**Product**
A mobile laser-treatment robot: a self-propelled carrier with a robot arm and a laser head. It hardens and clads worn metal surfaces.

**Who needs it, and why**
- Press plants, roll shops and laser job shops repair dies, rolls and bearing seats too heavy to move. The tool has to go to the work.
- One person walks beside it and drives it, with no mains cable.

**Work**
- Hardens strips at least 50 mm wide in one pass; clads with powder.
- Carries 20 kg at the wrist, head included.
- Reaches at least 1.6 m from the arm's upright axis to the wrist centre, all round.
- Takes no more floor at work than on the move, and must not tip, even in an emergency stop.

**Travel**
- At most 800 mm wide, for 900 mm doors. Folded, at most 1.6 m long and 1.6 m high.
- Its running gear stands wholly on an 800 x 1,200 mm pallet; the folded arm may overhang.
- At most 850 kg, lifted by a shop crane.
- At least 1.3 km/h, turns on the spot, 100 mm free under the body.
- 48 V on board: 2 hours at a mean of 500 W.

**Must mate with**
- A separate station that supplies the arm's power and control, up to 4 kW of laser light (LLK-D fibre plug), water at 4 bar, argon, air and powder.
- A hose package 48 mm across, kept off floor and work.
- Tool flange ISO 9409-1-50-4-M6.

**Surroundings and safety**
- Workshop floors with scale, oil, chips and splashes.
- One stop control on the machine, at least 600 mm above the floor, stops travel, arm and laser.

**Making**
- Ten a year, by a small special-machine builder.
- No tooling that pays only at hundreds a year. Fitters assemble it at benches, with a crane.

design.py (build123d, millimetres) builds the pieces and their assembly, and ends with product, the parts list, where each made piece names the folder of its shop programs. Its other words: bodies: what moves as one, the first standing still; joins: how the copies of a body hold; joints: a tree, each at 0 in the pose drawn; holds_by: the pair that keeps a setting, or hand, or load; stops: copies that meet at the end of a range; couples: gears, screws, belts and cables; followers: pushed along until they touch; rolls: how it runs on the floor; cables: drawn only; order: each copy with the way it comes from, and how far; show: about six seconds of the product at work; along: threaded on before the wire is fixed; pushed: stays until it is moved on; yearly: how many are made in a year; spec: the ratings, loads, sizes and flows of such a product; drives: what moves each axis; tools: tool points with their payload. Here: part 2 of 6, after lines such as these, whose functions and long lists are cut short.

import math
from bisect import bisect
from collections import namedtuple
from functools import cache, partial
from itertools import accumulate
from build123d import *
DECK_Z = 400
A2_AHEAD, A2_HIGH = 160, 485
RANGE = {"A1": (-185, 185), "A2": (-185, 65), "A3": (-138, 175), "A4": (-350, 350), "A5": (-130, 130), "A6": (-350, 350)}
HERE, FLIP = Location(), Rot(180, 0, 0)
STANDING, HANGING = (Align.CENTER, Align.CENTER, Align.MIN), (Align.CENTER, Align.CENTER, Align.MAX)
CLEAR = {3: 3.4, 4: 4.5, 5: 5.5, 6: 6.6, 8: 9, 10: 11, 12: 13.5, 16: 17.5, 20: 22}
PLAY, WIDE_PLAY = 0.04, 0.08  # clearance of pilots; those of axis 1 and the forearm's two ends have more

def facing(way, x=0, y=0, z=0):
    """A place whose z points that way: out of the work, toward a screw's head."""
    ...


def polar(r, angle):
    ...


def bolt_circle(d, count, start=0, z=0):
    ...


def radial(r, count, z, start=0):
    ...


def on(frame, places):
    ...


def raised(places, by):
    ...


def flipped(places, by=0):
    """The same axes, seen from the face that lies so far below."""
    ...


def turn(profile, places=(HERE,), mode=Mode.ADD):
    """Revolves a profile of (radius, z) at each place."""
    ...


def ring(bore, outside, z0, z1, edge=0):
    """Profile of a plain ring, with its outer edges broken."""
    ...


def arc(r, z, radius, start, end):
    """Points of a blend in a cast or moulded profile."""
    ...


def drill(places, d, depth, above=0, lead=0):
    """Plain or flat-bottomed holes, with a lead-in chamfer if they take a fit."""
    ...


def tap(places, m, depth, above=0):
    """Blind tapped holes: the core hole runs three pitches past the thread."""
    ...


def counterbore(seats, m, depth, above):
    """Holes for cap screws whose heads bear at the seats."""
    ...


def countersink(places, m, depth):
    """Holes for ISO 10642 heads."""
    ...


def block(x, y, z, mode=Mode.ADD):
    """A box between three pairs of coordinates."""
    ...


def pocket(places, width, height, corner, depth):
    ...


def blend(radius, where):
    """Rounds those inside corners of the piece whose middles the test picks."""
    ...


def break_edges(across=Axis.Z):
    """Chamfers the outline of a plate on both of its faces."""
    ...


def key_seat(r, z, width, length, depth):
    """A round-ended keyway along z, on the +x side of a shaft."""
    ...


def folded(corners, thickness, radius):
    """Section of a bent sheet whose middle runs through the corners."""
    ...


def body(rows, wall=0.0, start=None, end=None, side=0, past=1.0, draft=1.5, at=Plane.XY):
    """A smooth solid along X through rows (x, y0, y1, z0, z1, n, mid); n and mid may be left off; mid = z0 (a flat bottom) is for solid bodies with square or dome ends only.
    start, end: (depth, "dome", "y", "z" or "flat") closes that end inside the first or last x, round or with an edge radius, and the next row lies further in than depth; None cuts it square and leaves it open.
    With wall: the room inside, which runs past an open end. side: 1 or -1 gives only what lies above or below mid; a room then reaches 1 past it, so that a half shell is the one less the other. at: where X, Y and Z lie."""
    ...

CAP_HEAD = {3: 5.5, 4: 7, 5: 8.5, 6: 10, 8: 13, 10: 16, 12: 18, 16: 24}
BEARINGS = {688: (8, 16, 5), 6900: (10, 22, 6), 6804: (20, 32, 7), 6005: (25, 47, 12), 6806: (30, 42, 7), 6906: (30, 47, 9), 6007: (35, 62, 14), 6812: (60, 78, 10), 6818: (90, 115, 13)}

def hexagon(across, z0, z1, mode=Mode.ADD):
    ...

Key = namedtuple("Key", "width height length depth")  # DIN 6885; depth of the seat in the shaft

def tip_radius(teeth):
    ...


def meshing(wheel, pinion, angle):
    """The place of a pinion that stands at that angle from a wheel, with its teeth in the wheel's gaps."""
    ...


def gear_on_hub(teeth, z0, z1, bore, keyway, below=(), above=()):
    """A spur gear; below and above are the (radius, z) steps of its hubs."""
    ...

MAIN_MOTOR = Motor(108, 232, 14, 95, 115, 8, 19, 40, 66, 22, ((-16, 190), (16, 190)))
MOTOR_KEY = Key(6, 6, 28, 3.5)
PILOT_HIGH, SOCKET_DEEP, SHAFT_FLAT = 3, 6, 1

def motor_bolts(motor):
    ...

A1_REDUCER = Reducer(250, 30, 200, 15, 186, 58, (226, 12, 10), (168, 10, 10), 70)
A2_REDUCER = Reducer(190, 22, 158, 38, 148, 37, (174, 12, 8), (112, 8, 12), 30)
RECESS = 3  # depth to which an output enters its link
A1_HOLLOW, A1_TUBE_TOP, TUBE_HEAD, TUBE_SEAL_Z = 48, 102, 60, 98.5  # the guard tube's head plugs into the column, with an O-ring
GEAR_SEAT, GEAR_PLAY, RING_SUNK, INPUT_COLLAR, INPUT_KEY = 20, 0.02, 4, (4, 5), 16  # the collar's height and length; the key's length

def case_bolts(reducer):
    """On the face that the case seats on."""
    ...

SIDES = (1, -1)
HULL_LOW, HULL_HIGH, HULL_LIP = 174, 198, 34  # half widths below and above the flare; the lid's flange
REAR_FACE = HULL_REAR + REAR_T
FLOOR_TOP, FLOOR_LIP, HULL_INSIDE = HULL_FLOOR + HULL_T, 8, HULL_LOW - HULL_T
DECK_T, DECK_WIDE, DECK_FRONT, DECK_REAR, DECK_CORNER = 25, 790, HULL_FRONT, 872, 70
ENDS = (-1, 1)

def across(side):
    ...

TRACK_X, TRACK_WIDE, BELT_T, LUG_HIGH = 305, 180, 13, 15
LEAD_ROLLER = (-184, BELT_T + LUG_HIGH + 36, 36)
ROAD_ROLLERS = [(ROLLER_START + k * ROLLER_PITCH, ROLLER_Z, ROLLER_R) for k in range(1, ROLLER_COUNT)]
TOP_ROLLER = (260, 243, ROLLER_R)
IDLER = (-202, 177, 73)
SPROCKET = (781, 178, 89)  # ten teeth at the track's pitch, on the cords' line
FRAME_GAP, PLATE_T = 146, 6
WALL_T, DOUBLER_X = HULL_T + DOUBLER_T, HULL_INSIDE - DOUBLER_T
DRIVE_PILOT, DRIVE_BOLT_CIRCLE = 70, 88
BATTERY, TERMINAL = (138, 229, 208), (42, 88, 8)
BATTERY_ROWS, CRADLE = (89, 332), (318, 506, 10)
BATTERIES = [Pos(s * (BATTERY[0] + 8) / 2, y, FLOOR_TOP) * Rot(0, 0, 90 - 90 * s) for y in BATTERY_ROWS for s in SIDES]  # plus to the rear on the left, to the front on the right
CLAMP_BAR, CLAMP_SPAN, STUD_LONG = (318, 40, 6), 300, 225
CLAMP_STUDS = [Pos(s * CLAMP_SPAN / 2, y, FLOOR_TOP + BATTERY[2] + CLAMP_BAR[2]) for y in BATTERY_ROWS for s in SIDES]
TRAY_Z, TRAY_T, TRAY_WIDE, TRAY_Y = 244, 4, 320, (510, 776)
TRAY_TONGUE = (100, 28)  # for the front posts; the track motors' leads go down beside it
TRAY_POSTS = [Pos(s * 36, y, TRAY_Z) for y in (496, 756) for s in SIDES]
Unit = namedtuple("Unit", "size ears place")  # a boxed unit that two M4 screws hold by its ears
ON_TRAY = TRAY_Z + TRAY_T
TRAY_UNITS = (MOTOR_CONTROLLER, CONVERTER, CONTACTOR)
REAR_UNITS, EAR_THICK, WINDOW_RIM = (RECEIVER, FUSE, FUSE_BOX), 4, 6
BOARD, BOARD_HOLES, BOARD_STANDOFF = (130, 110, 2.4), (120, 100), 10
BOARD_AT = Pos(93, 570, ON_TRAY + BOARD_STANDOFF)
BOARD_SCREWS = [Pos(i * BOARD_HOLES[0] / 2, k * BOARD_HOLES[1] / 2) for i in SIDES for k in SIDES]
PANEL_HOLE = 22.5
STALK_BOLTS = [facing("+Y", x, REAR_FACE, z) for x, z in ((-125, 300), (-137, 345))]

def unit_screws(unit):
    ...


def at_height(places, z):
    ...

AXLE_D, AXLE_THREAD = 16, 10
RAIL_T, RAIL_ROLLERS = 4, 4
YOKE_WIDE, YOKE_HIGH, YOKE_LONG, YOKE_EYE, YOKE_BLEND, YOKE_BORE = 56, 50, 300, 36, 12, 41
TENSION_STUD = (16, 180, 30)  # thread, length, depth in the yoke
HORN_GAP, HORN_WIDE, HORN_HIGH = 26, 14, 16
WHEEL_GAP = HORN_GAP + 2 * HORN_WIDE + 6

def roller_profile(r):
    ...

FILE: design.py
def make_lead_roller():
    with BuildPart() as part:
        turn(roller_profile(LEAD_ROLLER[2]))
    return part.part


AXLE_HEAD_Z, AXLE_HEAD = FRAME_GAP / 2 + PLATE_T + RAIL_T + 0.3, (32, 22, 9)
AXLE_TIP, AXLE_SOCKET = -FRAME_GAP / 2 - PLATE_T - 14, (8, 6)
AXLE_THREAD_END = -FRAME_GAP / 2 - 3.5
AXLE_RUN = AXLE_D - 0.2  # the acetal roller runs on it dry
ROLLER_AXLE = [(0, AXLE_TIP), (AXLE_THREAD / 2 - 1, AXLE_TIP), (AXLE_THREAD / 2, AXLE_TIP + 1), (AXLE_THREAD / 2, -FRAME_GAP / 2), (AXLE_RUN / 2 - 0.5, -FRAME_GAP / 2), (AXLE_RUN / 2, 0.5 - FRAME_GAP / 2),
               (AXLE_RUN / 2, AXLE_HEAD_Z), (AXLE_HEAD[0] / 2, AXLE_HEAD_Z), (AXLE_HEAD[0] / 2, AXLE_HEAD_Z + 2), (AXLE_HEAD[1] / 2, AXLE_HEAD_Z + AXLE_HEAD[2]), (0, AXLE_HEAD_Z + AXLE_HEAD[2])]


def make_roller_axle():
    top = AXLE_HEAD_Z + AXLE_HEAD[2]
    with BuildPart() as part:
        turn(ROLLER_AXLE)
        drill([Pos(0, 0, top)], AXLE_SOCKET[0], AXLE_SOCKET[1] + 2)
        hexagon(AXLE_SOCKET[0], top - AXLE_SOCKET[1], top, Mode.SUBTRACT)
    return part.part


# Idler: two wheels on a live axle, in a yoke that a stud and two nuts set
IDLER_BEARING = 6005
IDLER_SEAT = YOKE_WIDE / 2 - BEARINGS[IDLER_BEARING][2]
IDLER_AXLE_HALF, IDLER_THREAD, WHEEL_FACE, HUB_D, HUB_CAP = 60, 22, 65, 45, 76
IDLER_HALF = [(15, IDLER_SEAT), (12.5, IDLER_SEAT), (12.5, IDLER_AXLE_HALF - 1), (11.5, IDLER_AXLE_HALF), (0, IDLER_AXLE_HALF)]
IDLER_AXLE = [(r, -z) for r, z in reversed(IDLER_HALF)] + IDLER_HALF
HUB_CLIP, WHEEL_BACK, CLIP_ROOM = (42.5, 54, 1.75), WHEEL_GAP / 2 + 6, 62  # DIN 471, for a shaft of 45
IDLER_WHEEL = [(HUB_D / 2, WHEEL_BACK + 1), (HUB_D / 2 + 1, WHEEL_BACK), (CLIP_ROOM / 2, WHEEL_BACK), (CLIP_ROOM / 2, WHEEL_GAP / 2), (IDLER[2] - 2, WHEEL_GAP / 2), (IDLER[2], WHEEL_GAP / 2 + 2), (IDLER[2], WHEEL_FACE - 2), (IDLER[2] - 2, WHEEL_FACE),
               (IDLER[2] - 14, WHEEL_FACE), (IDLER[2] - 24, WHEEL_FACE + 5), (HUB_CAP / 2 + 0.5, WHEEL_FACE + 5), (HUB_CAP / 2 + 0.5, WHEEL_FACE), (HUB_D / 2, WHEEL_FACE)]
HUB_TOP = FRAME_GAP / 2 - 1
IDLER_HUB = [(12.5 + PLAY / 2, YOKE_WIDE / 2 + 0.5), (13, YOKE_WIDE / 2), (15.5, YOKE_WIDE / 2), (15.5, WHEEL_GAP / 2), (HUB_D / 2 - 0.5, WHEEL_GAP / 2), (HUB_D / 2 + 0.04, WHEEL_GAP / 2 + 2),
             (HUB_D / 2 + 0.04, WHEEL_BACK - 1.85), (HUB_CLIP[0] / 2, WHEEL_BACK - 1.85), (HUB_CLIP[0] / 2, WHEEL_BACK), (HUB_D / 2 + 0.04, WHEEL_BACK), (HUB_D / 2 + 0.04, WHEEL_FACE),
             (HUB_CAP / 2, WHEEL_FACE), (HUB_CAP / 2, HUB_TOP - 2), (HUB_CAP / 2 - 12, HUB_TOP), (1.12 * 10, HUB_TOP), (CLEAR[10] / 2, HUB_TOP + CLEAR[10] / 2 - 1.12 * 10),
             (CLEAR[10] / 2, IDLER_AXLE_HALF + 2), (12.5 + PLAY / 2, IDLER_AXLE_HALF + 2)]


def make_idler_yoke():
    with BuildPart() as part:
        with BuildSketch(Plane.XY.offset(-YOKE_WIDE / 2)) as outline:
            Circle(YOKE_EYE)
            Rectangle(YOKE_LONG, YOKE_HIGH, align=(Align.MIN, Align.CENTER))
            fillet([v for v in outline.vertices() if 0 < v.X < YOKE_EYE], YOKE_BLEND)
        extrude(amount=YOKE_WIDE)
        seats = [Pos(0, 0, YOKE_WIDE / 2), FLIP * Pos(0, 0, YOKE_WIDE / 2)]
        drill(seats, *BEARINGS[IDLER_BEARING][1:], lead=0.5)
        drill(seats[:1], YOKE_BORE, YOKE_WIDE)
        tap([facing("+X", YOKE_LONG)], TENSION_STUD[0], TENSION_STUD[2] + 2)
    return part.part


def make_idler_axle():
    with BuildPart() as part:
        turn(IDLER_AXLE)
        tap([Pos(0, 0, IDLER_AXLE_HALF), FLIP * Pos(0, 0, IDLER_AXLE_HALF)], 10, IDLER_THREAD)
    return part.part


def make_idler_wheel():
    with BuildPart() as part:
        turn(IDLER_WHEEL)
    return part.part


def make_idler_hub():
    with BuildPart() as part:
        turn(IDLER_HUB)
    return part.part


# Track drive, from the hull's side outward
DRIVE_BEARING = 6007
SPROCKET_T, SPROCKET_TEETH, TOOTH_HIGH, TOOTH_WIDE = 20, 10, 11, (22, 10)
SPROCKET_SEAT = TRACK_X - SPROCKET_T / 2 - HULL_LOW
SPROCKET_BOLTS, SPROCKET_PILOT, SPROCKET_FLANGE = bolt_circle(56, 6), 36, 13
HOUSING_LONG, HOUSING_FLANGE = 104, 12
DRIVE_BEARINGS = (4, HOUSING_LONG - BEARINGS[DRIVE_BEARING][2])
DRIVE_KEY, DRIVE_KEY_AT, DRIVE_STUB = Key(8, 7, 50, 4), -44 - WALL_T, (30, -76 - WALL_T)
HOUSING_SPIGOT = WALL_T + 4  # it centres the gearmotor
CIRCLIP = (33, 44, 1.5)  # DIN 471, for a shaft of 35
BEARING_HOUSING = [(31, 0.5 - HOUSING_SPIGOT), (31.5, -HOUSING_SPIGOT), (DRIVE_PILOT / 2 - 0.5, -HOUSING_SPIGOT), (DRIVE_PILOT / 2 - PLAY / 2, 0.5 - HOUSING_SPIGOT), (DRIVE_PILOT / 2 - PLAY / 2, 0),
                   (52, 0), (52, HOUSING_FLANGE), (36.5, HOUSING_FLANGE), (36.5, HOUSING_LONG), (31.5, HOUSING_LONG), (31, HOUSING_LONG - 0.5), (31, DRIVE_BEARINGS[1]), (27, DRIVE_BEARINGS[1]), (27, DRIVE_BEARINGS[0] + 14), (31, DRIVE_BEARINGS[0] + 14)]
SPROCKET_SHAFT = [(0, DRIVE_STUB[1]), (14, DRIVE_STUB[1]), (15 - PLAY / 2, DRIVE_STUB[1] + 1), (15 - PLAY / 2, -2), (16.5, -2), (17.5, -1), (17.5, DRIVE_BEARINGS[0] - 1.6), (CIRCLIP[0] / 2, DRIVE_BEARINGS[0] - 1.6),
                  (CIRCLIP[0] / 2, DRIVE_BEARINGS[0]), (17.5, DRIVE_BEARINGS[0]), (17.5, HOUSING_LONG), (21, HOUSING_LONG), (21, SPROCKET_SEAT - SPROCKET_FLANGE), (35, SPROCKET_SEAT - SPROCKET_FLANGE), (35, SPROCKET_SEAT),
                  (SPROCKET_PILOT / 2 - 0.15, SPROCKET_SEAT), (SPROCKET_PILOT / 2 - 0.15, SPROCKET_SEAT + 15), (SPROCKET_PILOT / 2 - 1, SPROCKET_SEAT + 16), (0, SPROCKET_SEAT + 16)]
GEARBOX, TRACK_MOTOR = (104, 110), (100, 250)


def make_bearing_housing():
    with BuildPart() as part:
        turn(BEARING_HOUSING)
        drill(bolt_circle(DRIVE_BOLT_CIRCLE, 4, 45, HOUSING_FLANGE), CLEAR[8], HOUSING_FLANGE)
    return part.part


def make_sprocket_shaft():
    with BuildPart() as part:
        turn(SPROCKET_SHAFT)
        drill(raised(SPROCKET_BOLTS, SPROCKET_SEAT), 8, SPROCKET_FLANGE)
        key_seat(DRIVE_STUB[0] / 2, DRIVE_KEY_AT, DRIVE_KEY.width, DRIVE_KEY.length, DRIVE_KEY.depth)
    return part.part


def make_circlip(groove, outside, thickness):
    with BuildPart() as part:
        turn(ring(groove, outside, -thickness, 0))
        block((0, outside), (-2.5, 2.5), (-thickness, 0), Mode.SUBTRACT)
    return part.part


def make_sprocket():
    root, tip = SPROCKET[2] - 2, SPROCKET[2] + TOOTH_HIGH
    with BuildPart() as part:
        with BuildSketch():
            Circle(SPROCKET[2])
            with PolarLocations(0, SPROCKET_TEETH):
                Polygon((root, -TOOTH_WIDE[0] / 2), (tip, -TOOTH_WIDE[1] / 2), (tip, TOOTH_WIDE[1] / 2), (root, TOOTH_WIDE[0] / 2), align=None)
        extrude(amount=SPROCKET_T)
        drill([Pos(0, 0, SPROCKET_T)], SPROCKET_PILOT, SPROCKET_T)
        drill(raised(SPROCKET_BOLTS, SPROCKET_T), CLEAR[8], SPROCKET_T)
        drill(bolt_circle(122, 5, 0, SPROCKET_T), 26, SPROCKET_T)  # let the dirt out
    return part.part


def make_gearmotor():
    with BuildPart() as part:
        with BuildSketch():
            RectangleRounded(GEARBOX[0], GEARBOX[0], 10)
        extrude(amount=-GEARBOX[1])
        d, long = TRACK_MOTOR
        turn([(0, 0), (d / 2 - 8, 0), (d / 2 - 8, 16), (d / 2, 16), (d / 2, long - 62), (d / 2 - 4, long - 60), (d / 2 - 4, long - 4), (d / 2 - 8, long), (0, long)], [facing("-X", -GEARBOX[0] / 2, 0, -GEARBOX[1] / 2)])
        drill([HERE], DRIVE_PILOT, 5)
        drill([HERE], 50.08, GEARBOX[1] - 10)
        turn(ring(0, 80.08, -70.04, -39.96), mode=Mode.SUBTRACT)
        drill(bolt_circle(DRIVE_BOLT_CIRCLE, 4, 45), 8, 16)
    return part.part


def make_gearmotor_output():
    with BuildPart() as part:
        turn(ring(DRIVE_STUB[0], 50, 12 - GEARBOX[1], -6))
        turn(ring(DRIVE_STUB[0], 80, -70, -40))
        block((0, DRIVE_STUB[0] / 2 + 3.3), (-DRIVE_KEY.width / 2, DRIVE_KEY.width / 2), (-GEARBOX[1], 0), Mode.SUBTRACT)
    return part.part


# Rubber track
TRACK_WHEELS = [SPROCKET, TOP_ROLLER, IDLER, LEAD_ROLLER, ROAD_ROLLERS[-1]]
TRACK_PITCH, TRACK_LINKS = 60, 43
LUG = [(-12, 4), (10, 4), (10, 20), (26, 28), (26, 52), (13, 62), (13, 90), (-15, 90), (-15, 52), (-9, 42), (-15, 30)]  # along and across the track


def track_normals():
    """The angle of the outward normal on each straight run, from one wheel to the next."""
    pairs = zip(TRACK_WHEELS, TRACK_WHEELS[1:] + TRACK_WHEELS[:1])
    return [math.degrees(math.atan2(b[1] - a[1], b[0] - a[0]) - math.acos((a[2] - b[2]) / math.dist(a[:2], b[:2]))) % 360 for a, b in pairs]


def track_line(out):
    """The closed line that lies so far outside the wheels."""
    normals, edges = track_normals(), []
    rim = lambda wheel, angle: Vector(wheel[:2]) + Vector(polar(wheel[2] + out, angle))
    for k, wheel in enumerate(TRACK_WHEELS):
        start, sweep = normals[k - 1], (normals[k] - normals[k - 1]) % 360
        edges.append(Edge.make_three_point_arc(*[rim(wheel, start + f * sweep) for f in (0, 0.5, 1)]))
        edges.append(Edge.make_line(rim(wheel, normals[k]), rim(TRACK_WHEELS[(k + 1) % len(TRACK_WHEELS)], normals[k])))
    return Wire(edges)


def track_places(shift):
    """One place a link on the cords' line, z outward; at shift 0 the first lies on the sprocket's rear tooth."""
    line = track_line(BELT_T / 2)
    first = math.radians(360 - track_normals()[-1]) * (SPROCKET[2] + BELT_T / 2) / line.length
    runs = [(first + (k + shift) / TRACK_LINKS) % 1 for k in range(TRACK_LINKS)]
    return [Plane(line.position_at(s), t := line.tangent_at(s), (t.Y, -t.X, 0)).location for s in runs]


def make_track():
    with BuildPart() as horns:
        with BuildSketch(Plane.XZ):
            Polygon((-7, -BELT_T / 2 - HORN_HIGH), (7, -BELT_T / 2 - HORN_HIGH), (12, -BELT_T / 2), (12, 0), (-12, 0), (-12, -BELT_T / 2), align=None)
        extrude(amount=HORN_GAP / 2 + HORN_WIDE, both=True)
        block((-15, 15), (-HORN_GAP / 2, HORN_GAP / 2), (-40, 0), Mode.SUBTRACT)
    with BuildPart() as part:
        extrude(Face(track_line(BELT_T), [track_line(0)]), TRACK_WIDE / 2, both=True)
        for side, shift in ((1, 0.5), (-1, 0)):  # the two rows of the tread are staggered
            with BuildPart(mode=Mode.PRIVATE) as lug:
                with BuildSketch(Plane.XY.offset(2)):
                    Polygon(*[(u, side * v) for u, v in LUG][::side], align=None)
                extrude(amount=BELT_T / 2 + LUG_HIGH - 2, taper=14)
            with Locations(*track_places(shift)):
                add(lug.part)
        block((-400, 1000), (-10, 0), (-TRACK_WIDE, TRACK_WIDE), Mode.SUBTRACT)  # the ground flattens the lugs at the end rollers
        with Locations(*track_places(0.5)):
            add(horns.part)
        with Locations(*track_places(0)):  # pockets between the steel drive bars
            Box(TOOTH_WIDE[0] + 8, SPROCKET_T + 4, 2 * BELT_T - 1, align=HANGING, mode=Mode.SUBTRACT)
            Box(TOOTH_WIDE[0] + 8, SPROCKET_T + 4, BELT_T / 2 - 1.5, align=STANDING, mode=Mode.SUBTRACT)
    return part.part


# ================================================================ Electrics in the hull
def battery_terminal(at, end):
    return at * Pos(TERMINAL[0], end * TERMINAL[1], BATTERY[2] + TERMINAL[2])


def make_battery():
    with BuildPart() as part:
        with BuildSketch():
            RectangleRounded(*BATTERY[:2], 6)
        extrude(amount=BATTERY[2])
        turn(ring(6, 18, -TERMINAL[2], 0), [battery_terminal(HERE, end) for end in ENDS])
    return part.part


def make_battery_cradle():
    with BuildPart() as part:
        with BuildSketch(Plane.XY.offset(FLOOR_TOP)):
            with Locations((0, sum(BATTERY_ROWS) / 2)):
                RectangleRounded(*CRADLE[:2], 10)
        extrude(amount=CRADLE[2])
        pocket(raised(BATTERIES, CRADLE[2]), BATTERY[0] + 0.6, BATTERY[1] + 0.6, 6, CRADLE[2])
        drill(at_height(CLAMP_STUDS, FLOOR_TOP + CRADLE[2]), 8, CRADLE[2])
    return part.part


def make_battery_clamp():
    with BuildPart() as part:
        with BuildSketch():
            RectangleRounded(*CLAMP_BAR[:2], 6)
        extrude(amount=CLAMP_BAR[2])
        drill([Pos(s * CLAMP_SPAN / 2, 0, CLAMP_BAR[2]) for s in SIDES], CLEAR[8], CLAMP_BAR[2])
    return part.part


TRAY_POST = ring(0, 18, FLOOR_TOP - TRAY_Z, 0, 0.5)


def make_tray_post():
    with BuildPart() as part:
        turn(TRAY_POST)
        tap([HERE, *flipped([HERE], TRAY_Z - FLOOR_TOP)], 6, 14)
    return part.part


def make_tray():
    with BuildPart() as part:
        block((-TRAY_WIDE / 2, TRAY_WIDE / 2), TRAY_Y, (TRAY_Z, ON_TRAY))
        block((-TRAY_TONGUE[0] / 2, TRAY_TONGUE[0] / 2), (TRAY_Y[0] - TRAY_TONGUE[1], TRAY_Y[0]), (TRAY_Z, ON_TRAY))
        fillet(part.edges().filter_by(Axis.Z), 10)
        drill(raised(TRAY_POSTS, TRAY_T), CLEAR[6], TRAY_T)
        drill([at for unit in TRAY_UNITS for at in unit_screws(unit)], 4, TRAY_T)
        drill(at_height(on(BOARD_AT, BOARD_SCREWS), ON_TRAY), 3, TRAY_T)
    return part.part


def make_unit(unit):
    with BuildPart() as part:
        with BuildSketch():
            RectangleRounded(*unit.size[:2], 4)
        extrude(amount=unit.size[2])
        chamfer(part.faces().sort_by(Axis.Z)[-1].edges(), 2)
        with BuildSketch():
            SlotCenterToCenter(unit.ears, 14)
        extrude(amount=EAR_THICK)
        drill([Pos(s * unit.ears / 2, 0, EAR_THICK) for s in SIDES], CLEAR[4], EAR_THICK)
    return part.part


def make_interlock_board():
    with BuildPart() as part:
        with BuildSketch():
            RectangleRounded(*BOARD[:2], 3)
        extrude(amount=BOARD[2])
        drill(raised(BOARD_SCREWS, BOARD[2]), 3.2, BOARD[2])
    return part.part


def make_board_spacer():
    with BuildPart() as part:
        turn(ring(3.2, 6, -BOARD_STANDOFF, 0))
    return part.part


PANEL_THREAD, PANEL_NUT = 22, (30, 5)


def make_panel_device(front):
    """A 22 mm panel device with a mushroom, a key, or a cap or plug."""
    with BuildPart() as part:
        turn([(0, -36), (10, -36), (10, -16), (PANEL_THREAD / 2, -16), (PANEL_THREAD / 2, 0), (16, 0), (16, 8), (10, 10), (10, 22), (0, 22)])
        if front == "mushroom":
            turn([(0, 22), (20, 22), *arc(12, 28, 8, 0, 90), (0, 37)])
        elif front == "key":
            block((-22, 22), (-4, 4), (22, 40))
        else:
            turn(ring(0, 28, 10, 26, 2))
    return part.part


def make_panel_nut():
    with BuildPart() as part:
        hexagon(PANEL_NUT[0] - 3, 0, PANEL_NUT[1])
        drill([HERE], PANEL_THREAD, 1, above=PANEL_NUT[1])
    return part.part


LUG_T = 2


def make_earth_lug():
    with BuildPart() as part:
        turn(ring(0, 9, 0, LUG_T))
        block((0, 13), (-2, 2), (0, LUG_T))
        drill([Pos(0, 0, LUG_T)], 4.3, LUG_T)
    return part.part


def make_gland():
    with BuildPart() as part:
        turn([(3, -8), (6, -8), (6, 5.5), (8.4, 5.5), (8.4, 16), (6, 22), (3, 22)])
        hexagon(15, 0, 3.5)
        drill([HERE], 6, 8, above=22)
    return part.part


# ================================================================ Beacon
STALK_T, STALK_BEND, STALK_Y, STALK_WIDE = 8, 15, 878, 36
BEACON = Pos(-228, 838, 592)
BEACON_BASE, BEACON_LENS, BEACON_BOLTS, BEACON_FLOOR = (76, 42), (60, 88), bolt_circle(36, 2), 5
LENS_SEAT, LENS_THREAD = Pos(0, 0, BEACON_BASE[1]), (52, 2, 8)  # the lens screws into the base, over its two screws
STALK_SPACER = ring(CLEAR[8], 20, 0, STALK_Y - REAR_FACE, 0.5)
STALK_SECTION = [(STALK_Y + STALK_T / 2, 275), (STALK_Y + STALK_T / 2, BEACON.position.Z - STALK_T / 2), (BEACON.position.Y - BEACON_BASE[0] / 2 - 4, BEACON.position.Z - STALK_T / 2)]
SEAT_WIDE, SEAT_LOW = BEACON_BASE[0] + 8, 535
STALK_EDGE = [(-118, STALK_SECTION[0][1]), (-155, 410), (BEACON.position.X + 12, 518)]  # its middle line, in x and z


def stalk_outline():
    """The stalk as seen from the rear."""
    x, top = BEACON.position.X, BEACON.position.Z
    return [*[(u + STALK_WIDE / 2, z) for u, z in STALK_EDGE], (x + SEAT_WIDE / 2, SEAT_LOW), (x + SEAT_WIDE / 2, top), (x - SEAT_WIDE / 2, top), (x - SEAT_WIDE / 2, SEAT_LOW),
            *[(u - STALK_WIDE / 2, z) for u, z in reversed(STALK_EDGE)]]


def make_beacon_stalk():
    """Its cut edges are broken by BURR_BREAK after bending."""
    with BuildPart() as part:
        extrude(Plane.YZ * folded(STALK_SECTION, STALK_T, STALK_BEND), 400, both=True)
        with BuildSketch(Plane.XZ):
            Polygon(*stalk_outline(), align=None)
        extrude(amount=1000, both=True, mode=Mode.INTERSECT)
        drill(raised(STALK_BOLTS, STALK_Y + STALK_T - REAR_FACE), CLEAR[8], STALK_T)
        drill(on(BEACON, BEACON_BOLTS), 5, STALK_T)
        drill([BEACON], 14, STALK_T)
    return part.part


def make_stalk_spacer():
    with BuildPart() as part:
        turn(STALK_SPACER)
    return part.part


def make_beacon_base():
    with BuildPart() as part:
        turn([(0, 0), (BEACON_BASE[0] / 2, 0), (BEACON_BASE[0] / 2, 14), (BEACON_LENS[0] / 2 + 2, 20), (BEACON_LENS[0] / 2 + 2, BEACON_BASE[1]), (0, BEACON_BASE[1])])
        counterbore(raised(BEACON_BOLTS, BEACON_FLOOR), 5, BEACON_FLOOR, BEACON_BASE[1])
        drill([LENS_SEAT], LENS_THREAD[0], LENS_THREAD[2] + 1)
    return part.part


def make_beacon_lens():
    r, low, top = BEACON_LENS[0] / 2, BEACON_BASE[1], BEACON_BASE[1] + BEACON_LENS[1]
    with BuildPart() as part:
        turn([(0, low), (r, low), *arc(r - 14, top - 12, 12, 0, 90), (0, top)])
        turn(ring(0, LENS_THREAD[0], -LENS_THREAD[2], 0), [LENS_SEAT])
    return part.part


# ================================================================ Mast
MAST_Y, MAST_SQUARE, MAST_WALL, MAST_TOP = 807, 100, 6, 1180
MAST_FOOT_T, MAST_FOOT_X, MAST_FOOT_Y, MAST_FOOT_CUT = 15, (-125, 185), (640, DECK_REAR), 40
MAST_Z = DECK_Z + MAST_FOOT_T
MAST = Pos(0, MAST_Y, MAST_Z)

MAST_LONG = MAST_TOP - MAST_Z
MAST_BOLTS = [Pos(x + s * u, y + e * v, MAST_Z) for s, x in zip((1, -1), MAST_FOOT_X) for e, y in zip((1, -1), MAST_FOOT_Y) for u, v in ((52, 18), (18, 52))]
SLIDER_SQUARE, SLIDER_WALL, SLIDER_Z, MAST_LIFT = 70, 5, (35, MAST_LONG + 32), 600
GUIDE_HIGH, GUIDE_PLAY, GUIDE_CORNERS = 40, 0.6, (2, SLIDER_WALL + 1.2)
MAST_BORE = MAST_SQUARE - 2 * MAST_WALL
GUIDE_SCREWS = [Rot(0, 0, a) * facing("-Y", x, -MAST_SQUARE / 2, MAST_LONG - 13) for a in (0, 90, 180, 270) for x in (-25, 25)]
SHOE_Z = MAST_LONG - GUIDE_HIGH - MAST_LIFT - GUIDE_HIGH
SHOE_SCREWS = [Rot(0, 0, a) * facing("-Y", 0, (GUIDE_PLAY - MAST_BORE) / 2 + 0.5, SHOE_Z + GUIDE_HIGH / 2) for a in (0, 180)]
SHOE_THREADS = raised(SHOE_SCREWS, (SLIDER_SQUARE - MAST_BORE + GUIDE_PLAY) / 2 + 0.5)
MAST_KNOB, KNOB_THREAD, KNOB_LONG = facing("+Y", 0, MAST_SQUARE / 2, MAST_LONG - 24), 6, 20  # clamps the slider at any height
MAST_DRAIN = facing("+Y", 0, MAST_SQUARE / 2, 14)
CLIP_HOLES = [facing("+X", MAST_SQUARE / 2, 0, z) for z in (670, 695)]  # M5, for a clip of the hose package
# Two rings lead the hose package up the mast. Above them it hangs from a boom, whose post is bolted into the slider's top; like the package, the boom travels with the station
HOSE_RINGS, HOSE_RING_OUT, HOSE_RING_D, HOSE_RING_FOOT = [facing("-X", -MAST_SQUARE / 2, 0, z) for z in (420, 720)], 105, (48, 64), (90, 28, 10)
HOSE_RING_SCREWS = [at * Pos(s * 38, 0) for at in HOSE_RINGS for s in SIDES]
LOCK_BUSH_D, LOCK_BUSH_LONG = 18, 18  # bushes on two cross bolts rest on the rim of the mast tube
LOCK_BUSH = ring(CLEAR[10], LOCK_BUSH_D, 0, LOCK_BUSH_LONG, 0.5)
LOCK_Z, LOCK_APART, POST_PITCH = MAST_LONG + LOCK_BUSH_D / 2, 38, 100


def slider_holes(*below):
    return [facing("+X", SLIDER_SQUARE / 2, s * LOCK_APART / 2, LOCK_Z - z) for z in below for s in SIDES]


LOCK_BOLTS, POST_HOLES = slider_holes(0), slider_holes(0, POST_PITCH)  # the post takes the upper two pairs, once the cross bolts are in a lower one
LOCK_HOLES = slider_holes(*[k * MAST_LIFT / 3 for k in (1, 2, 3)])
BOX_SIZE, BOX_WALL, BOX_Z, BOX_PLUG = (60, 80), 3, (6, 310), 12
BOX_X = MAST_SQUARE / 2 + BOX_SIZE[0] / 2
BOX_PORTS = [facing("+X", MAST_SQUARE / 2 + BOX_SIZE[0], 0, z) for z in (160, 247)]
BOX_PORT_D = 24
STOP_BUTTON, STOP_GLAND = [facing("+Y", 0, BOX_SIZE[1] / 2, z) for z in (275, 45)]  # the button is 690 above the floor
BOX_PLUG_Z = (BOX_Z[0], BOX_Z[1] - BOX_PLUG)
PLUG_SCREWS = [facing("+X", BOX_SIZE[0] / 2, y, BOX_PLUG / 2) for y in (-27, 27)]
BRACE, BRACE_FOOT, BRACE_HEAD = (20, 24), (56, 84, 12), (76, 96, 5)
BRACE_FOOT_Y, BRACE_HEAD_Z = 500, 895
BRACE_FOOT_HOLES = [Pos(i * 19, k * 32, BRACE_FOOT[2]) for i in SIDES for k in SIDES]
BRACE_HEAD_HOLES = [Pos(i * 27, k * 34, BRACE_HEAD[2]) for i in SIDES for k in SIDES]
BRACE_FOOT_AT, BRACE_HEAD_AT = Pos(0, BRACE_FOOT_Y, DECK_Z), facing("-Y", 0, MAST_Y - MAST_SQUARE / 2, BRACE_HEAD_Z)
BRACE_FOOT_BOLTS = on(BRACE_FOOT_AT, BRACE_FOOT_HOLES)


def square_tube(size, wall, z):
    with BuildSketch(Plane.XY.offset(z[0])) as section:
        RectangleRounded(*size, wall + 1)
        RectangleRounded(size[0] - 2 * wall, size[1] - 2 * wall, 1, mode=Mode.SUBTRACT)
    extrude(section.sketch, z[1] - z[0])


def make_mast_foot():
    with BuildPart() as part:
        block(MAST_FOOT_X, MAST_FOOT_Y, (DECK_Z, MAST_Z))
        chamfer(part.edges().filter_by(Axis.Z), MAST_FOOT_CUT)
        break_edges()
        drill(MAST_BOLTS, CLEAR[10], MAST_FOOT_T)
    return part.part


def make_mast_tube():
    with BuildPart() as part:
        square_tube((MAST_SQUARE, MAST_SQUARE), MAST_WALL, (0, MAST_LONG))
        countersink(GUIDE_SCREWS, 4, MAST_WALL)
        drill(on(MAST.inverse() * BRACE_HEAD_AT, raised(BRACE_HEAD_HOLES, -BRACE_HEAD[2])), 5, MAST_WALL)
        drill(raised(BOX_PORTS, -BOX_SIZE[0]) + CLIP_HOLES + HOSE_RING_SCREWS, 5, MAST_WALL)
        drill([MAST_DRAIN], 9, MAST_WALL)
        drill([MAST_KNOB], KNOB_THREAD, MAST_WALL)
    return part.part


def make_mast_slider():
    with BuildPart() as part:
        square_tube((SLIDER_SQUARE, SLIDER_SQUARE), SLIDER_WALL, SLIDER_Z)
        drill(POST_HOLES + LOCK_HOLES, CLEAR[10], SLIDER_SQUARE)
        drill(SHOE_THREADS, 5, SLIDER_WALL)
    return part.part


def guide(outside, inside):
    with BuildSketch() as section:
        RectangleRounded(outside, outside, GUIDE_CORNERS[0])
        RectangleRounded(inside, inside, GUIDE_CORNERS[1], mode=Mode.SUBTRACT)
    extrude(section.sketch, GUIDE_HIGH)


def make_mast_guide():
    with BuildPart() as part:
        guide(MAST_BORE, SLIDER_SQUARE + GUIDE_PLAY)
        drill(on(Pos(0, 0, GUIDE_HIGH - MAST_LONG), raised(GUIDE_SCREWS, -MAST_WALL)), 4, 12)
        drill([Pos(0, 0, GUIDE_HIGH - MAST_LONG) * MAST_KNOB], CLEAR[KNOB_THREAD], 18)
    return part.part


def make_mast_shoe():
    with BuildPart() as part:
        guide(MAST_BORE - GUIDE_PLAY, SLIDER_SQUARE)
        countersink(on(Pos(0, 0, -SHOE_Z), SHOE_SCREWS), 5, 12)
    return part.part


def make_star_knob():
    with BuildPart() as part:
        turn([(0, -KNOB_LONG), (KNOB_THREAD / 2, -KNOB_LONG), (KNOB_THREAD / 2, 0), (7, 0), (7, 9), (16, 11), (16, 18), (14, 20), (0, 20)])
        drill(bolt_circle(38, 6, 0, 20), 11, 12)
    return part.part


def make_hose_ring():
    wide, high, thick = HOSE_RING_FOOT
    with BuildPart() as part:
        Box(*HOSE_RING_FOOT, align=STANDING)
        Box(wide / 2, high - 6, HOSE_RING_OUT, align=STANDING)
        turn(ring(0, HOSE_RING_D[1], -high / 2, high / 2, 3), [facing("+Y", 0, 0, HOSE_RING_OUT)])
        drill([facing("+Y", 0, high / 2, HOSE_RING_OUT)], HOSE_RING_D[0], high, lead=2)
        drill(on(HOSE_RINGS[0].inverse(), raised(HOSE_RING_SCREWS[:2], thick)), CLEAR[5], thick)
    return part.part


def make_lock_bush():
    with BuildPart() as part:
        turn(LOCK_BUSH)
    return part.part


def make_mast_box():
    with BuildPart() as part:
        square_tube(BOX_SIZE, BOX_WALL, BOX_Z)
        ports = on(Pos(-BOX_X, 0, 0), BOX_PORTS)
        drill(ports, BOX_PORT_D, BOX_WALL)
        drill(ports, CLEAR[5], BOX_SIZE[0])
        drill([STOP_BUTTON], PANEL_HOLE, BOX_WALL)
        drill([STOP_GLAND], 12, BOX_WALL)
        countersink([Pos(0, 0, z) * at for z in BOX_PLUG_Z for at in PLUG_SCREWS], 4, BOX_WALL)
    return part.part


def make_box_plug():
    with BuildPart() as part:
        with BuildSketch():
            RectangleRounded(BOX_SIZE[0] - 2 * BOX_WALL, BOX_SIZE[1] - 2 * BOX_WALL - 0.6, 2)
        extrude(amount=BOX_PLUG)
        tap(raised(PLUG_SCREWS, -BOX_WALL), 4, 9)
    return part.part


def pad(size, holes, m):
    with BuildPart() as part:
        with BuildSketch():
            RectangleRounded(*size[:2], 4)
        extrude(amount=size[2])
        drill(holes, CLEAR[m], size[2])
    return part.part


def make_brace_foot():
    return pad(BRACE_FOOT, BRACE_FOOT_HOLES, 8)


def make_brace_head():
    return pad(BRACE_HEAD, BRACE_HEAD_HOLES, 5)


def make_brace():
    low, high = (BRACE_FOOT_Y, DECK_Z + BRACE_FOOT[2]), (MAST_Y - MAST_SQUARE / 2 - BRACE_HEAD[2], BRACE_HEAD_Z)
    lean = math.atan2(high[0] - low[0], high[1] - low[1])
    foot, head = BRACE[1] / 2 / math.cos(lean), BRACE[1] / 2 / math.sin(lean)
    with BuildPart() as part:
        with BuildSketch():
            Polygon((low[0] - foot, low[1]), (low[0] + foot, low[1]), (high[0], high[1] - head), (high[0], high[1] + head - 4), (high[0] - 4 * math.tan(lean), high[1] + head - 4), align=None)
        extrude(amount=BRACE[0])
    return part.part


# ================================================================ Arm castings: each is its outer body, less its cores, less what is machined
STOCK, DRAFT, LEAST_DRAFT = 3, math.tan(math.radians(1.5)), math.tan(math.radians(1))
PIN_SLOT = 2  # the second dowel of a pair stands in a slot that is so much longer than wide


def tapered(place, width, height, corner, long, draft=DRAFT):
    """A rounded block that narrows along the z of its place by the draft."""
    with BuildSketch(Plane(place)) as low:
        RectangleRounded(width, height, corner)
    with BuildSketch(Plane(place).offset(long)) as high:
        RectangleRounded(width - 2 * draft * long, height - 2 * draft * long, corner - draft * long)
    loft([low.sketch, high.sketch])


def boss(d, long):
    return [(0, 0), (d / 2 + DRAFT * long, 0), (d / 2, long - 2), (d / 2 - 2, long), (0, long)]


def pin_slot(place, d, depth):
    """Along the x of its place."""
    with BuildSketch(Plane(place)) as slot:
        SlotCenterToCenter(PIN_SLOT, d)
    extrude(slot.sketch, -depth, mode=Mode.SUBTRACT)


# Mastering: at each axis's reference angle a gauge enters a notch on both sides of the joint
# That of A1 goes through the hook, and that of A6 sits on the flange's dowel
NOTCH_WIDE, NOTCH_DEEP, NOTCH_LONG = 6, 3.5, 8


def notch_at(face, r, angle):
    """On the floor of a notch in the rim of a machined face, with x outward."""
    return face * Rot(0, 0, angle) * Pos(r - NOTCH_DEEP, 0)


def notch(place):
    with BuildSketch(Plane(place)) as slot:
        SlotOverall(2 * NOTCH_WIDE, NOTCH_WIDE, align=(Align.MIN, Align.CENTER))
    extrude(slot.sketch, -NOTCH_LONG, mode=Mode.SUBTRACT)


def face_off(place, d, inner=0, high=12):
    """Takes off the stock above a machined face."""
    turn(ring(inner, d, 0, high), [place], Mode.SUBTRACT)


# ---------------------------------------------------------------- Base
FOOT_SQUARE, FOOT_T, FOOT_CORNER, FOOT_HOLES, FOOT_PIN = 350, 20, 28, 290, 12
FOOT_BOLTS = [Pos(i * FOOT_HOLES / 2, k * FOOT_HOLES / 2, FOOT_T) for i in SIDES for k in SIDES]
FOOT_PINS = [Pos(s * 158, 100, FOOT_T) for s in SIDES]
DRUM_R, DRUM_TOP, DRUM_WALL, WELL_R = 173, 257, 8, 153
A1_SEAT, A1_FLOOR = Pos(0, 0, 205), 18
A1_UNDERCUT = 246  # the faced ring that the case's screws bear on
BOX_WIDE, BOX_REAR, BOX_TOP = 172, 252, 238
SOCKET_PANEL = facing("+Y", 0, BOX_REAR, 120)
PANEL, PANEL_WINDOW = (150, 200, 4), (110, 160)
PANEL_SCREWS = [Pos(i * 65, k * 90) for i in SIDES for k in (-1, 0, 1)]
BOND_SCREW, BOND_SEAT = facing("-Y", 0, 2.5 - DRUM_R, 32), 13  # takes the lead that bonds the arm to the work
# The end stop of axis 1 lies in the base's well: a screw's head under the column trails a greased block, which runs between the reducer's flange and the well's bore.
# At each end it meets a rubber buffer on a steel tube. The tube bears the drive's peak torque (18 kN); in a runaway it folds at 23 kN over up to 49,
# which takes 1100 J, the stretched arm with 20 kg at its full speed. Tube and anvil are then renewed
STOP_ANGLE, STOP_R, STOP_HIGH, STOP_M = RANGE["A1"][1] + 2, 137, 54.6, 12
WELL_BORE, STOP_PLAY, STOP_THREAD = 2 * WELL_R - 1, 0.2, 19
STOP_RING = (A1_REDUCER.flange + STOP_PLAY, WELL_BORE - STOP_PLAY)
CRUSH_D, CRUSH_WALL, CRUSH_LONG, BUFFER_HIGH, BUFFER_PLUG = 20, 1.5, 70, 6, 8
CRUSH_HALF, CRUSH_AHEAD = (CRUSH_LONG + BUFFER_HIGH) / 2, 24  # the angle from the block's middle to that of the tube which it meets squarely
STOP_TRAVEL = STOP_ANGLE - 180 + CRUSH_AHEAD - math.degrees(math.asin((CRUSH_HALF - CAP_HEAD[STOP_M] / 2) / STOP_R))
ANVIL_T, ANVIL_PLAY, ANVIL_END, ANVIL_ANGLES = 25, 0.6, 39, (23, 33)  # angles from the tube's middle
STOP_BLOCK_AT = A1_SEAT * Rot(0, 0, -90) * Pos(STOP_R, 0)
ANVILS = [A1_SEAT * Rot(0, 0, end * (STOP_TRAVEL + CRUSH_AHEAD) - 90) * Pos(0, 0, ANVIL_T / 2) * (HERE if end > 0 else FLIP) for end in ENDS]
CRUSH_AT = facing("-Y", STOP_R, CRUSH_HALF)
ANVIL_HOLES = [Pos(*polar(STOP_R, angle), ANVIL_T / 2) for angle in ANVIL_ANGLES]
ANVIL_THREADS = at_height([anvil * hole for anvil in ANVILS for hole in ANVIL_HOLES], A1_SEAT.position.Z)
# The column's lugs pass under the hook
HOOK_FACE, HOOK_WIDE, HOOK_FOOT, HOOK_OUT, HOOK_IN, HOOK_TOP, HOOK_BAR = 166, 25, (230, 256), 208, 135, 318, 17
HOOK_SCREWS = [facing("-Y", 0, -HOOK_FACE, z) for z in (237, 249)]
HOOK_GRIP, HOOK_GAUGE = 30, facing("-Y", 0, -HOOK_OUT, 264)


@cache
def base_body():
    seat = A1_SEAT.position.Z
    with BuildPart() as part:
        tapered(Pos(0, 0, -STOCK), FOOT_SQUARE, FOOT_SQUARE, FOOT_CORNER, FOOT_T + STOCK)
        turn([(0, 0), (DRUM_R, 0), (DRUM_R - 4.4, DRUM_TOP - 12), (DRUM_R - 9, DRUM_TOP), (0, DRUM_TOP)])
        tapered(Pos(0, BOX_REAR + 5.9 - 70, -STOCK), BOX_WIDE + 2, 140, 16, BOX_TOP + STOCK, LEAST_DRAFT)
        blend(6, lambda at: at.Y < BOX_REAR - 40)
        turn([(0, DRUM_TOP), (WELL_R + 2, DRUM_TOP), *arc(WELL_R - 6, seat + STOCK + 6, 6, -3, -90), (0, seat + STOCK)], mode=Mode.SUBTRACT)
    return part.part


@cache
def base_core():
    roof, r = A1_SEAT.position.Z - A1_FLOOR - STOCK, DRUM_R - DRUM_WALL
    with BuildPart() as part:
        turn([(0, -20), (r - 2, -20), (r, -STOCK), *arc(r - 13.5, roof - 10, 10, 2, 90), (A1_REDUCER.body / 2 - STOCK, roof), (A1_REDUCER.body / 2 - STOCK - 1, roof + 50), (0, roof + 50)])
        for foot, long in ((Pos(0, 190, -STOCK), roof - 3), (Pos(0, 190, -STOCK) * FLIP, 16)):
            tapered(foot, BOX_WIDE - 2 * DRUM_WALL, 114, 12, long)
        tapered(Pos(0, 201, 0), BOX_WIDE - 2 * DRUM_WALL - 6, 86, 12, BOX_TOP - DRUM_WALL)
    return part.part


def make_base():
    seat = A1_SEAT.position.Z
    with BuildPart() as part:
        add(base_body())
        add(base_core(), mode=Mode.SUBTRACT)
        face_off(FLIP, 700)
        face_off(A1_SEAT, WELL_BORE)
        drill(ANVIL_THREADS, STOP_M, A1_FLOOR + STOCK + 1)
        face_off(Pos(0, 0, seat - A1_FLOOR) * FLIP, A1_UNDERCUT, high=STOCK + 1)
        drill([A1_SEAT], A1_REDUCER.body + WIDE_PLAY, A1_FLOOR, lead=0.8)
        drill(on(A1_SEAT, case_bolts(A1_REDUCER)), CLEAR[10], A1_FLOOR)
        drill(FOOT_BOLTS, CLEAR[20], FOOT_T)
        drill(FOOT_PINS[:1], FOOT_PIN, FOOT_T)
        pin_slot(FOOT_PINS[1], FOOT_PIN, FOOT_T)
        face_off(SOCKET_PANEL, 400)
        pocket([SOCKET_PANEL], *PANEL_WINDOW, 12, 16)
        drill(on(SOCKET_PANEL, PANEL_SCREWS), 5, 16)
        block((-60, 60), (-HOOK_FACE, -DRUM_R), (HOOK_FOOT[0] - 2, DRUM_TOP), Mode.SUBTRACT)
        drill(HOOK_SCREWS, 6, 14)
        face_off(BOND_SCREW, BOND_SEAT)
        drill([BOND_SCREW], 6, 10)
    return part.part


def make_stop_hook():
    """Overhangs the column's rim; drawn in y and z."""
    out, inner = -HOOK_OUT, HOOK_BAR - HOOK_OUT
    with BuildPart() as part:
        with BuildSketch() as outline:
            Polygon((out, HOOK_FOOT[0]), (-HOOK_FACE, HOOK_FOOT[0]), (-HOOK_FACE, HOOK_FOOT[1]), (inner, HOOK_FOOT[1]), (inner, HOOK_TOP - HOOK_BAR - 8), (inner + 10, HOOK_TOP - HOOK_BAR),
                    (-HOOK_IN, HOOK_TOP - HOOK_BAR), (-HOOK_IN, HOOK_TOP), (out + 26, HOOK_TOP), (out, HOOK_TOP - 20), align=None)
            fillet(outline.vertices(), 3)
        extrude(amount=HOOK_WIDE)
        counterbore(on(HOOK_AT.inverse(), raised(HOOK_SCREWS, HOOK_GRIP)), 6, HOOK_GRIP, HOOK_OUT)
        drill(on(HOOK_AT.inverse(), [HOOK_GAUGE]), NOTCH_WIDE, HOOK_BAR)
    return part.part


def make_stop_block():
    with BuildPart() as part:
        with BuildSketch():
            with Locations((-STOP_R, 0)):
                Circle(STOP_RING[1] / 2)
                Circle(STOP_RING[0] / 2, mode=Mode.SUBTRACT)
            with Locations(*[Pos(-STOP_R, 0) * Rot(0, 0, end * CRUSH_AHEAD) * Pos(0, end * (WELL_BORE - CRUSH_HALF)) for end in ENDS]):
                Rectangle(2 * WELL_BORE, 2 * WELL_BORE, mode=Mode.SUBTRACT)
        extrude(amount=STOP_HIGH)
    return part.part


def make_stop_anvil():
    with BuildPart() as part:
        with BuildSketch(Plane.XY.offset(-ANVIL_T / 2)):
            Circle(WELL_BORE / 2 - ANVIL_PLAY)
            Circle(A1_REDUCER.flange / 2 + ANVIL_PLAY, mode=Mode.SUBTRACT)
            Polygon((WELL_R / 2, CRUSH_HALF), (WELL_BORE, CRUSH_HALF), polar(WELL_BORE, ANVIL_END), polar(WELL_R / 2, ANVIL_END), align=None, mode=Mode.INTERSECT)
        extrude(amount=ANVIL_T)
        drill(ANVIL_HOLES, CLEAR[STOP_M], ANVIL_T)
    return part.part


def make_crush_tube():
    with BuildPart() as part:
        turn(ring(CRUSH_D - 2 * CRUSH_WALL, CRUSH_D, 0, CRUSH_LONG))
    return part.part


def make_stop_buffer():
    r = CRUSH_D / 2 - CRUSH_WALL + 0.2
    with BuildPart() as part:
        turn([(0, -BUFFER_PLUG), (r - 1, -BUFFER_PLUG), (r, 1 - BUFFER_PLUG), (r, 0), (CRUSH_D / 2, 0), (CRUSH_D / 2, BUFFER_HIGH - 2), (CRUSH_D / 2 - 2, BUFFER_HIGH), (0, BUFFER_HIGH)])
    return part.part


HOOK_AT = facing("+X", -HOOK_WIDE / 2)
POWER_SOCKET, DATA_SOCKET = Unit((70, 44, 34), 86, Pos(0, -50, PANEL[2])), Unit((34, 34, 30), 50, Pos(0, 4, PANEL[2]))
RESOLVER_BOX = Unit((72, 50, 26), 88, Pos(0, 52, 0) * FLIP)
PANEL_UNITS, PANEL_EARTH = (POWER_SOCKET, DATA_SOCKET, RESOLVER_BOX), Pos(44, 0, 0) * FLIP * Rot(0, 0, 90)


def make_socket_panel():
    with BuildPart() as part:
        with BuildSketch():
            RectangleRounded(*PANEL[:2], 6)
        extrude(amount=PANEL[2])
        drill(raised(PANEL_SCREWS, PANEL[2]), CLEAR[5], PANEL[2])
        for unit in (POWER_SOCKET, DATA_SOCKET):
            pocket([unit.place], unit.size[0] - 10, unit.size[1] - 10, 4, PANEL[2])
        drill([PANEL_EARTH, *[at for unit in PANEL_UNITS for at in unit_screws(unit)]], 4, PANEL[2])
    return part.part


# ---------------------------------------------------------------- Rotating column
A1_TEETH_Z, A2_TEETH_Z, A1_HUB_R, A2_HUB_R = (69, 89), (-74, -54), 44, 24  # the hub stands out on one side as far as the ring's recess is deep on the other
A1_GEAR = gear_on_hub(92, *A1_TEETH_Z, A1_REDUCER.shaft, (10, A1_REDUCER.shaft / 2 + 2.8),
                      below=[(A1_HUB_R, A1_TEETH_Z[0] - down) for down in (RING_SUNK, 0)], above=[(A1_HUB_R, A1_TEETH_Z[1] - down) for down in (0, RING_SUNK)])
A2_GEAR = gear_on_hub(58, *A2_TEETH_Z, A2_REDUCER.shaft, (8, A2_REDUCER.shaft / 2 + 3.3),
                      below=[(A2_HUB_R, A2_TEETH_Z[0] + up) for up in (RING_SUNK, 0)], above=[(A2_HUB_R, A2_TEETH_Z[1] + up) for up in (0, RING_SUNK)])
MOTOR_BORE, MOTOR_KEYWAY = MAIN_MOTOR.shaft, (MOTOR_KEY.width, MAIN_MOTOR.shaft / 2 + 2.8)
MAIN_HUB_R, A1_BEARING, A1_BEARING_Z = 14.9, 6906, -60  # the A1 pinion has a bearing of its own, next to its teeth
A1_JOURNAL = [(BEARINGS[A1_BEARING][0] / 2, z) for z in (A1_BEARING_Z, A1_BEARING_Z + BEARINGS[A1_BEARING][2] + 1)]
A1_PINION = gear_on_hub(24, -86, -62, MOTOR_BORE, MOTOR_KEYWAY, above=[(16, -62), (16, A1_BEARING_Z), *A1_JOURNAL, (MAIN_HUB_R, A1_JOURNAL[1][1] + 1), (MAIN_HUB_R, -5)])
A2_PINION = gear_on_hub(24, -40, -16, MOTOR_BORE, MOTOR_KEYWAY, above=[(MAIN_HUB_R, -16), (MAIN_HUB_R, -5)])
PINION_SCREW_AT = facing("-X", -MOTOR_BORE / 2 - 6, 0, -10.5)  # opposite the key
A1_MOTOR_Z, A2_MOTOR_X, A2_MOTOR_ANGLE = 358, 48, -45
A1_MESH, A2_MESH = meshing(A1_GEAR, A1_PINION, 90), meshing(A2_GEAR, A2_PINION, A2_MOTOR_ANGLE)
A1_MOTOR_AT, A1_ROTOR_AT = Pos(0, 0, A1_MOTOR_Z) * Pos(A1_MESH.position), Pos(0, 0, A1_MOTOR_Z) * A1_MESH
SHOULDER = facing("+X", A2_MOTOR_X, -A2_AHEAD, A2_HIGH)
A2_MOTOR_AT, A2_ROTOR_AT = SHOULDER * Pos(A2_MESH.position) * Rot(0, 0, -90), SHOULDER * A2_MESH
A2_SEAT_X, SHOULDER_END, SHOULDER_R = -44, -76, 102
A2_SEAT = facing("-X", A2_SEAT_X, -A2_AHEAD, A2_HIGH)
DISC_R, DISC_Z, LUG_R = 172, A1_SEAT.position.Z + A1_REDUCER.face - RECESS, 187
# A roof closes the A1 gear case; the harness has a room of its own over it, which a wall parts from the pinion's bore
ROOF_Z, HARNESS_WALL, OUTLET_X, OUTLET_Z = (299, A1_SEAT.position.Z + A1_TUBE_TOP), 34, 112, 336
# The gear case is drained at its floor. It is filled and vented over its roof, through a bore that rises behind the harness's wall
A1_DRAIN, A1_DRAIN_WAY, OIL_M = radial(DISC_R - 0.5, 1, DISC_Z + 12, 150)[0], 99, 12
FILL_BORE_AT, FILL_BORE = Pos(-46, 46, ROOF_Z[0]) * FLIP, (12, 26)
A1_FILL = facing("-X", -100, FILL_BORE_AT.position.Y, ROOF_Z[0] + 20)
A1_FILL_WAY = FILL_BORE_AT.position.X - A1_FILL.position.X
LEAD_HOLES = [(9, 6.5, 6.5), (7, -6.5, 6.5), (9, -6.5, -6.5), (7, 6.5, -6.5), (4, 0, 12)]  # in the left outlet: diameter, y, and how far below its middle
STOP_DRIVER = Pos(0, STOP_R, DISC_Z) * FLIP
# The earth lug and its lead lie inside the circle that the hook's tip sweeps; the lug's tail points along that circle
EARTH_R, EARTH_ANGLE, EARTH_SEAT = HOOK_IN - 12, 36, (14, 13)  # the seat's width, and its length along the tail
COLUMN_EARTH = Rot(0, 0, EARTH_ANGLE) * Pos(EARTH_R, 0, DISC_Z + 33) * Rot(0, 0, -90)
LUG_Y, LUG_WIDE, LUG_ROOT = 36, 36, 140
LUG_END = math.floor(math.sqrt(LUG_R**2 - (LUG_Y + LUG_WIDE / 2) ** 2))
LUGS = [facing(across(side), side * LUG_END, side * LUG_Y, DISC_Z + 15) for side in SIDES]
RIM_HOLES, RIM_THREAD = [*LUGS, *radial(DISC_R, 1, DISC_Z + 11, -17)], (8, 12)  # for cable clips and an optional cam
OUTLETS, OUTLET_D, CONDUIT_D = [facing(across(side), side * OUTLET_X, 0, OUTLET_Z) for side in SIDES], 32, 28
OIL_PLUGS = on(SHOULDER, [Pos(*polar(66, angle)) for angle in (105, 225)])
PINION_HOLE, A1_PINION_BORE = 44, 2 - A1_BEARING_Z
COLUMN_NOTCHES = [notch_at(Pos(0, 0, DISC_Z) * FLIP, DISC_R + 5, 74), notch_at(A2_SEAT * Pos(0, 0, A2_SEAT_X - SHOULDER_END), SHOULDER_R - 0.5, 180)]
FIXTURE_HOLES = [Pos(i * 132, k * 50, DISC_Z + 34) for i in SIDES for k in SIDES]  # hold the casting on the mill
NECK = Plane((0, -A2_AHEAD, A2_HIGH), (0, *polar(1, -52)), (1, 0, 0))
NECK_ROWS = [(10, -96, 96, -70, 44, 6, 0), (60, -97, 108, -70, 44, 6, 0), (130, -80, 100, -68, 44, 5, 0), (175, -60, 70, -64, 42, 4, 0), (215, -30, 30, -56, 38, 3, 0)]
NECK_ROOM = [(114, -56, 66, -46, 24, 3, 0), (150, -52, 64, -50, 26, 3, 0), (185, -38, 42, -43, 24, 3, 0), (218, -24, 18, -34, 22, 3, 0)]


@cache
def column_body():
    top, face = A1_MOTOR_Z + STOCK, A2_MOTOR_X + STOCK
    with BuildPart() as part:
        turn([(0, DISC_Z - 2), (DISC_R, DISC_Z - 2), *arc(DISC_R - 6, DISC_Z + 22, 6, 0, 84), (114, DISC_Z + 35), *arc(114, DISC_Z + 47, 12, 262, 190), (93, top - 8), (88, top - 1), (0, top + 2)])
        turn([(0, DISC_Z + 20), (37, DISC_Z + 20), (39, top - 40), (70, top - 18), (70, top - 0.5), (0, top + 1.5)], [Pos(A1_MESH.position)])
        turn([(0, SHOULDER_END - STOCK), (SHOULDER_R - 1, SHOULDER_END - STOCK), (SHOULDER_R + 1, 0), *arc(SHOULDER_R - 8, A2_MOTOR_X - 10, 8, 2, 90), (0, A2_MOTOR_X - 2)], [facing("+X", 0, -A2_AHEAD, A2_HIGH)])
        add(body(NECK_ROWS, at=NECK))
        tapered(A2_MOTOR_AT * Pos(0, 0, 10 - A2_MOTOR_X), MAIN_MOTOR.square + 4, MAIN_MOTOR.square + 4, 10, face - 10)
        turn(boss(26, 10), raised(OIL_PLUGS, -10))
        turn(boss(46, 40), raised(OUTLETS, -40))
        turn(boss(22, 24), raised([A1_FILL], -24))
        for root in raised(LUGS, LUG_ROOT - LUG_END):
            tapered(root, LUG_WIDE, 22, 4, LUG_END - LUG_ROOT)
        tapered(facing("+X", 30, -84, DISC_Z + 53), 14, 44, 6, 36)  # rib at the foot of the neck
        tapered(facing("+X", 8, 11 - DISC_R, DISC_Z + 11), 21, 25, 3, 50)  # lug for the mastering notch
    return part.part


@cache
def column_cores():
    gear_r, flange_r, body_r = tip_radius(A1_GEAR.teeth) + 4, A2_REDUCER.flange / 2 - 2, A2_REDUCER.body / 2 - 2.5
    bore_r = BEARINGS[A1_BEARING][1] / 2 - 2.5
    with BuildPart() as hub:
        turn([(0, DISC_Z - 35), (gear_r, DISC_Z - 35), (gear_r, ROOF_Z[1]), *arc(gear_r - 32, A1_MOTOR_Z - 41, 30, 10, 88), (0, A1_MOTOR_Z - 9)])
        add(body(NECK_ROOM, at=NECK))
        turn(ring(TUBE_HEAD - 5, 2 * DISC_R, *ROOF_Z), mode=Mode.SUBTRACT)
        block((-DISC_R, DISC_R), (HARNESS_WALL, DISC_R), (ROOF_Z[0], A1_MOTOR_Z), Mode.SUBTRACT)
        turn([(0, DISC_Z + 8), (bore_r + 2, DISC_Z + 9), (bore_r + 2, ROOF_Z[0] - 4), (bore_r, ROOF_Z[0] - 2), (bore_r, A1_MOTOR_Z + 30), (0, A1_MOTOR_Z + 30)], [Pos(A1_MESH.position)])
    with BuildPart() as shoulder:
        turn([(0, 65), (flange_r - 1, 65), (flange_r, 32), (flange_r, STOCK), (body_r, STOCK), (body_r, -38), (54, -46), (52, -79), (0, -79)], [A2_SEAT])
    return hub.part, shoulder.part


def motor_seat(place, motor, hole, depth):
    drill([place], motor.pilot, PILOT_HIGH + 1, lead=0.5)
    drill([place], hole, depth)
    tap(on(place, motor_bolts(motor)), motor.m, 1.5 * motor.m + 1)


def reducer_seat(place, reducer, rim=0):
    """rim: how far the housing stands beyond the seat; without one, the reducer's flange is in view."""
    if rim:
        drill([place * Pos(0, 0, rim)], reducer.flange + 1, rim)
    drill([place], reducer.body, reducer.back + 1, lead=0.8)
    tap(on(place, case_bolts(reducer)), reducer.case_bolts[2], 2 * reducer.case_bolts[2] + 2)
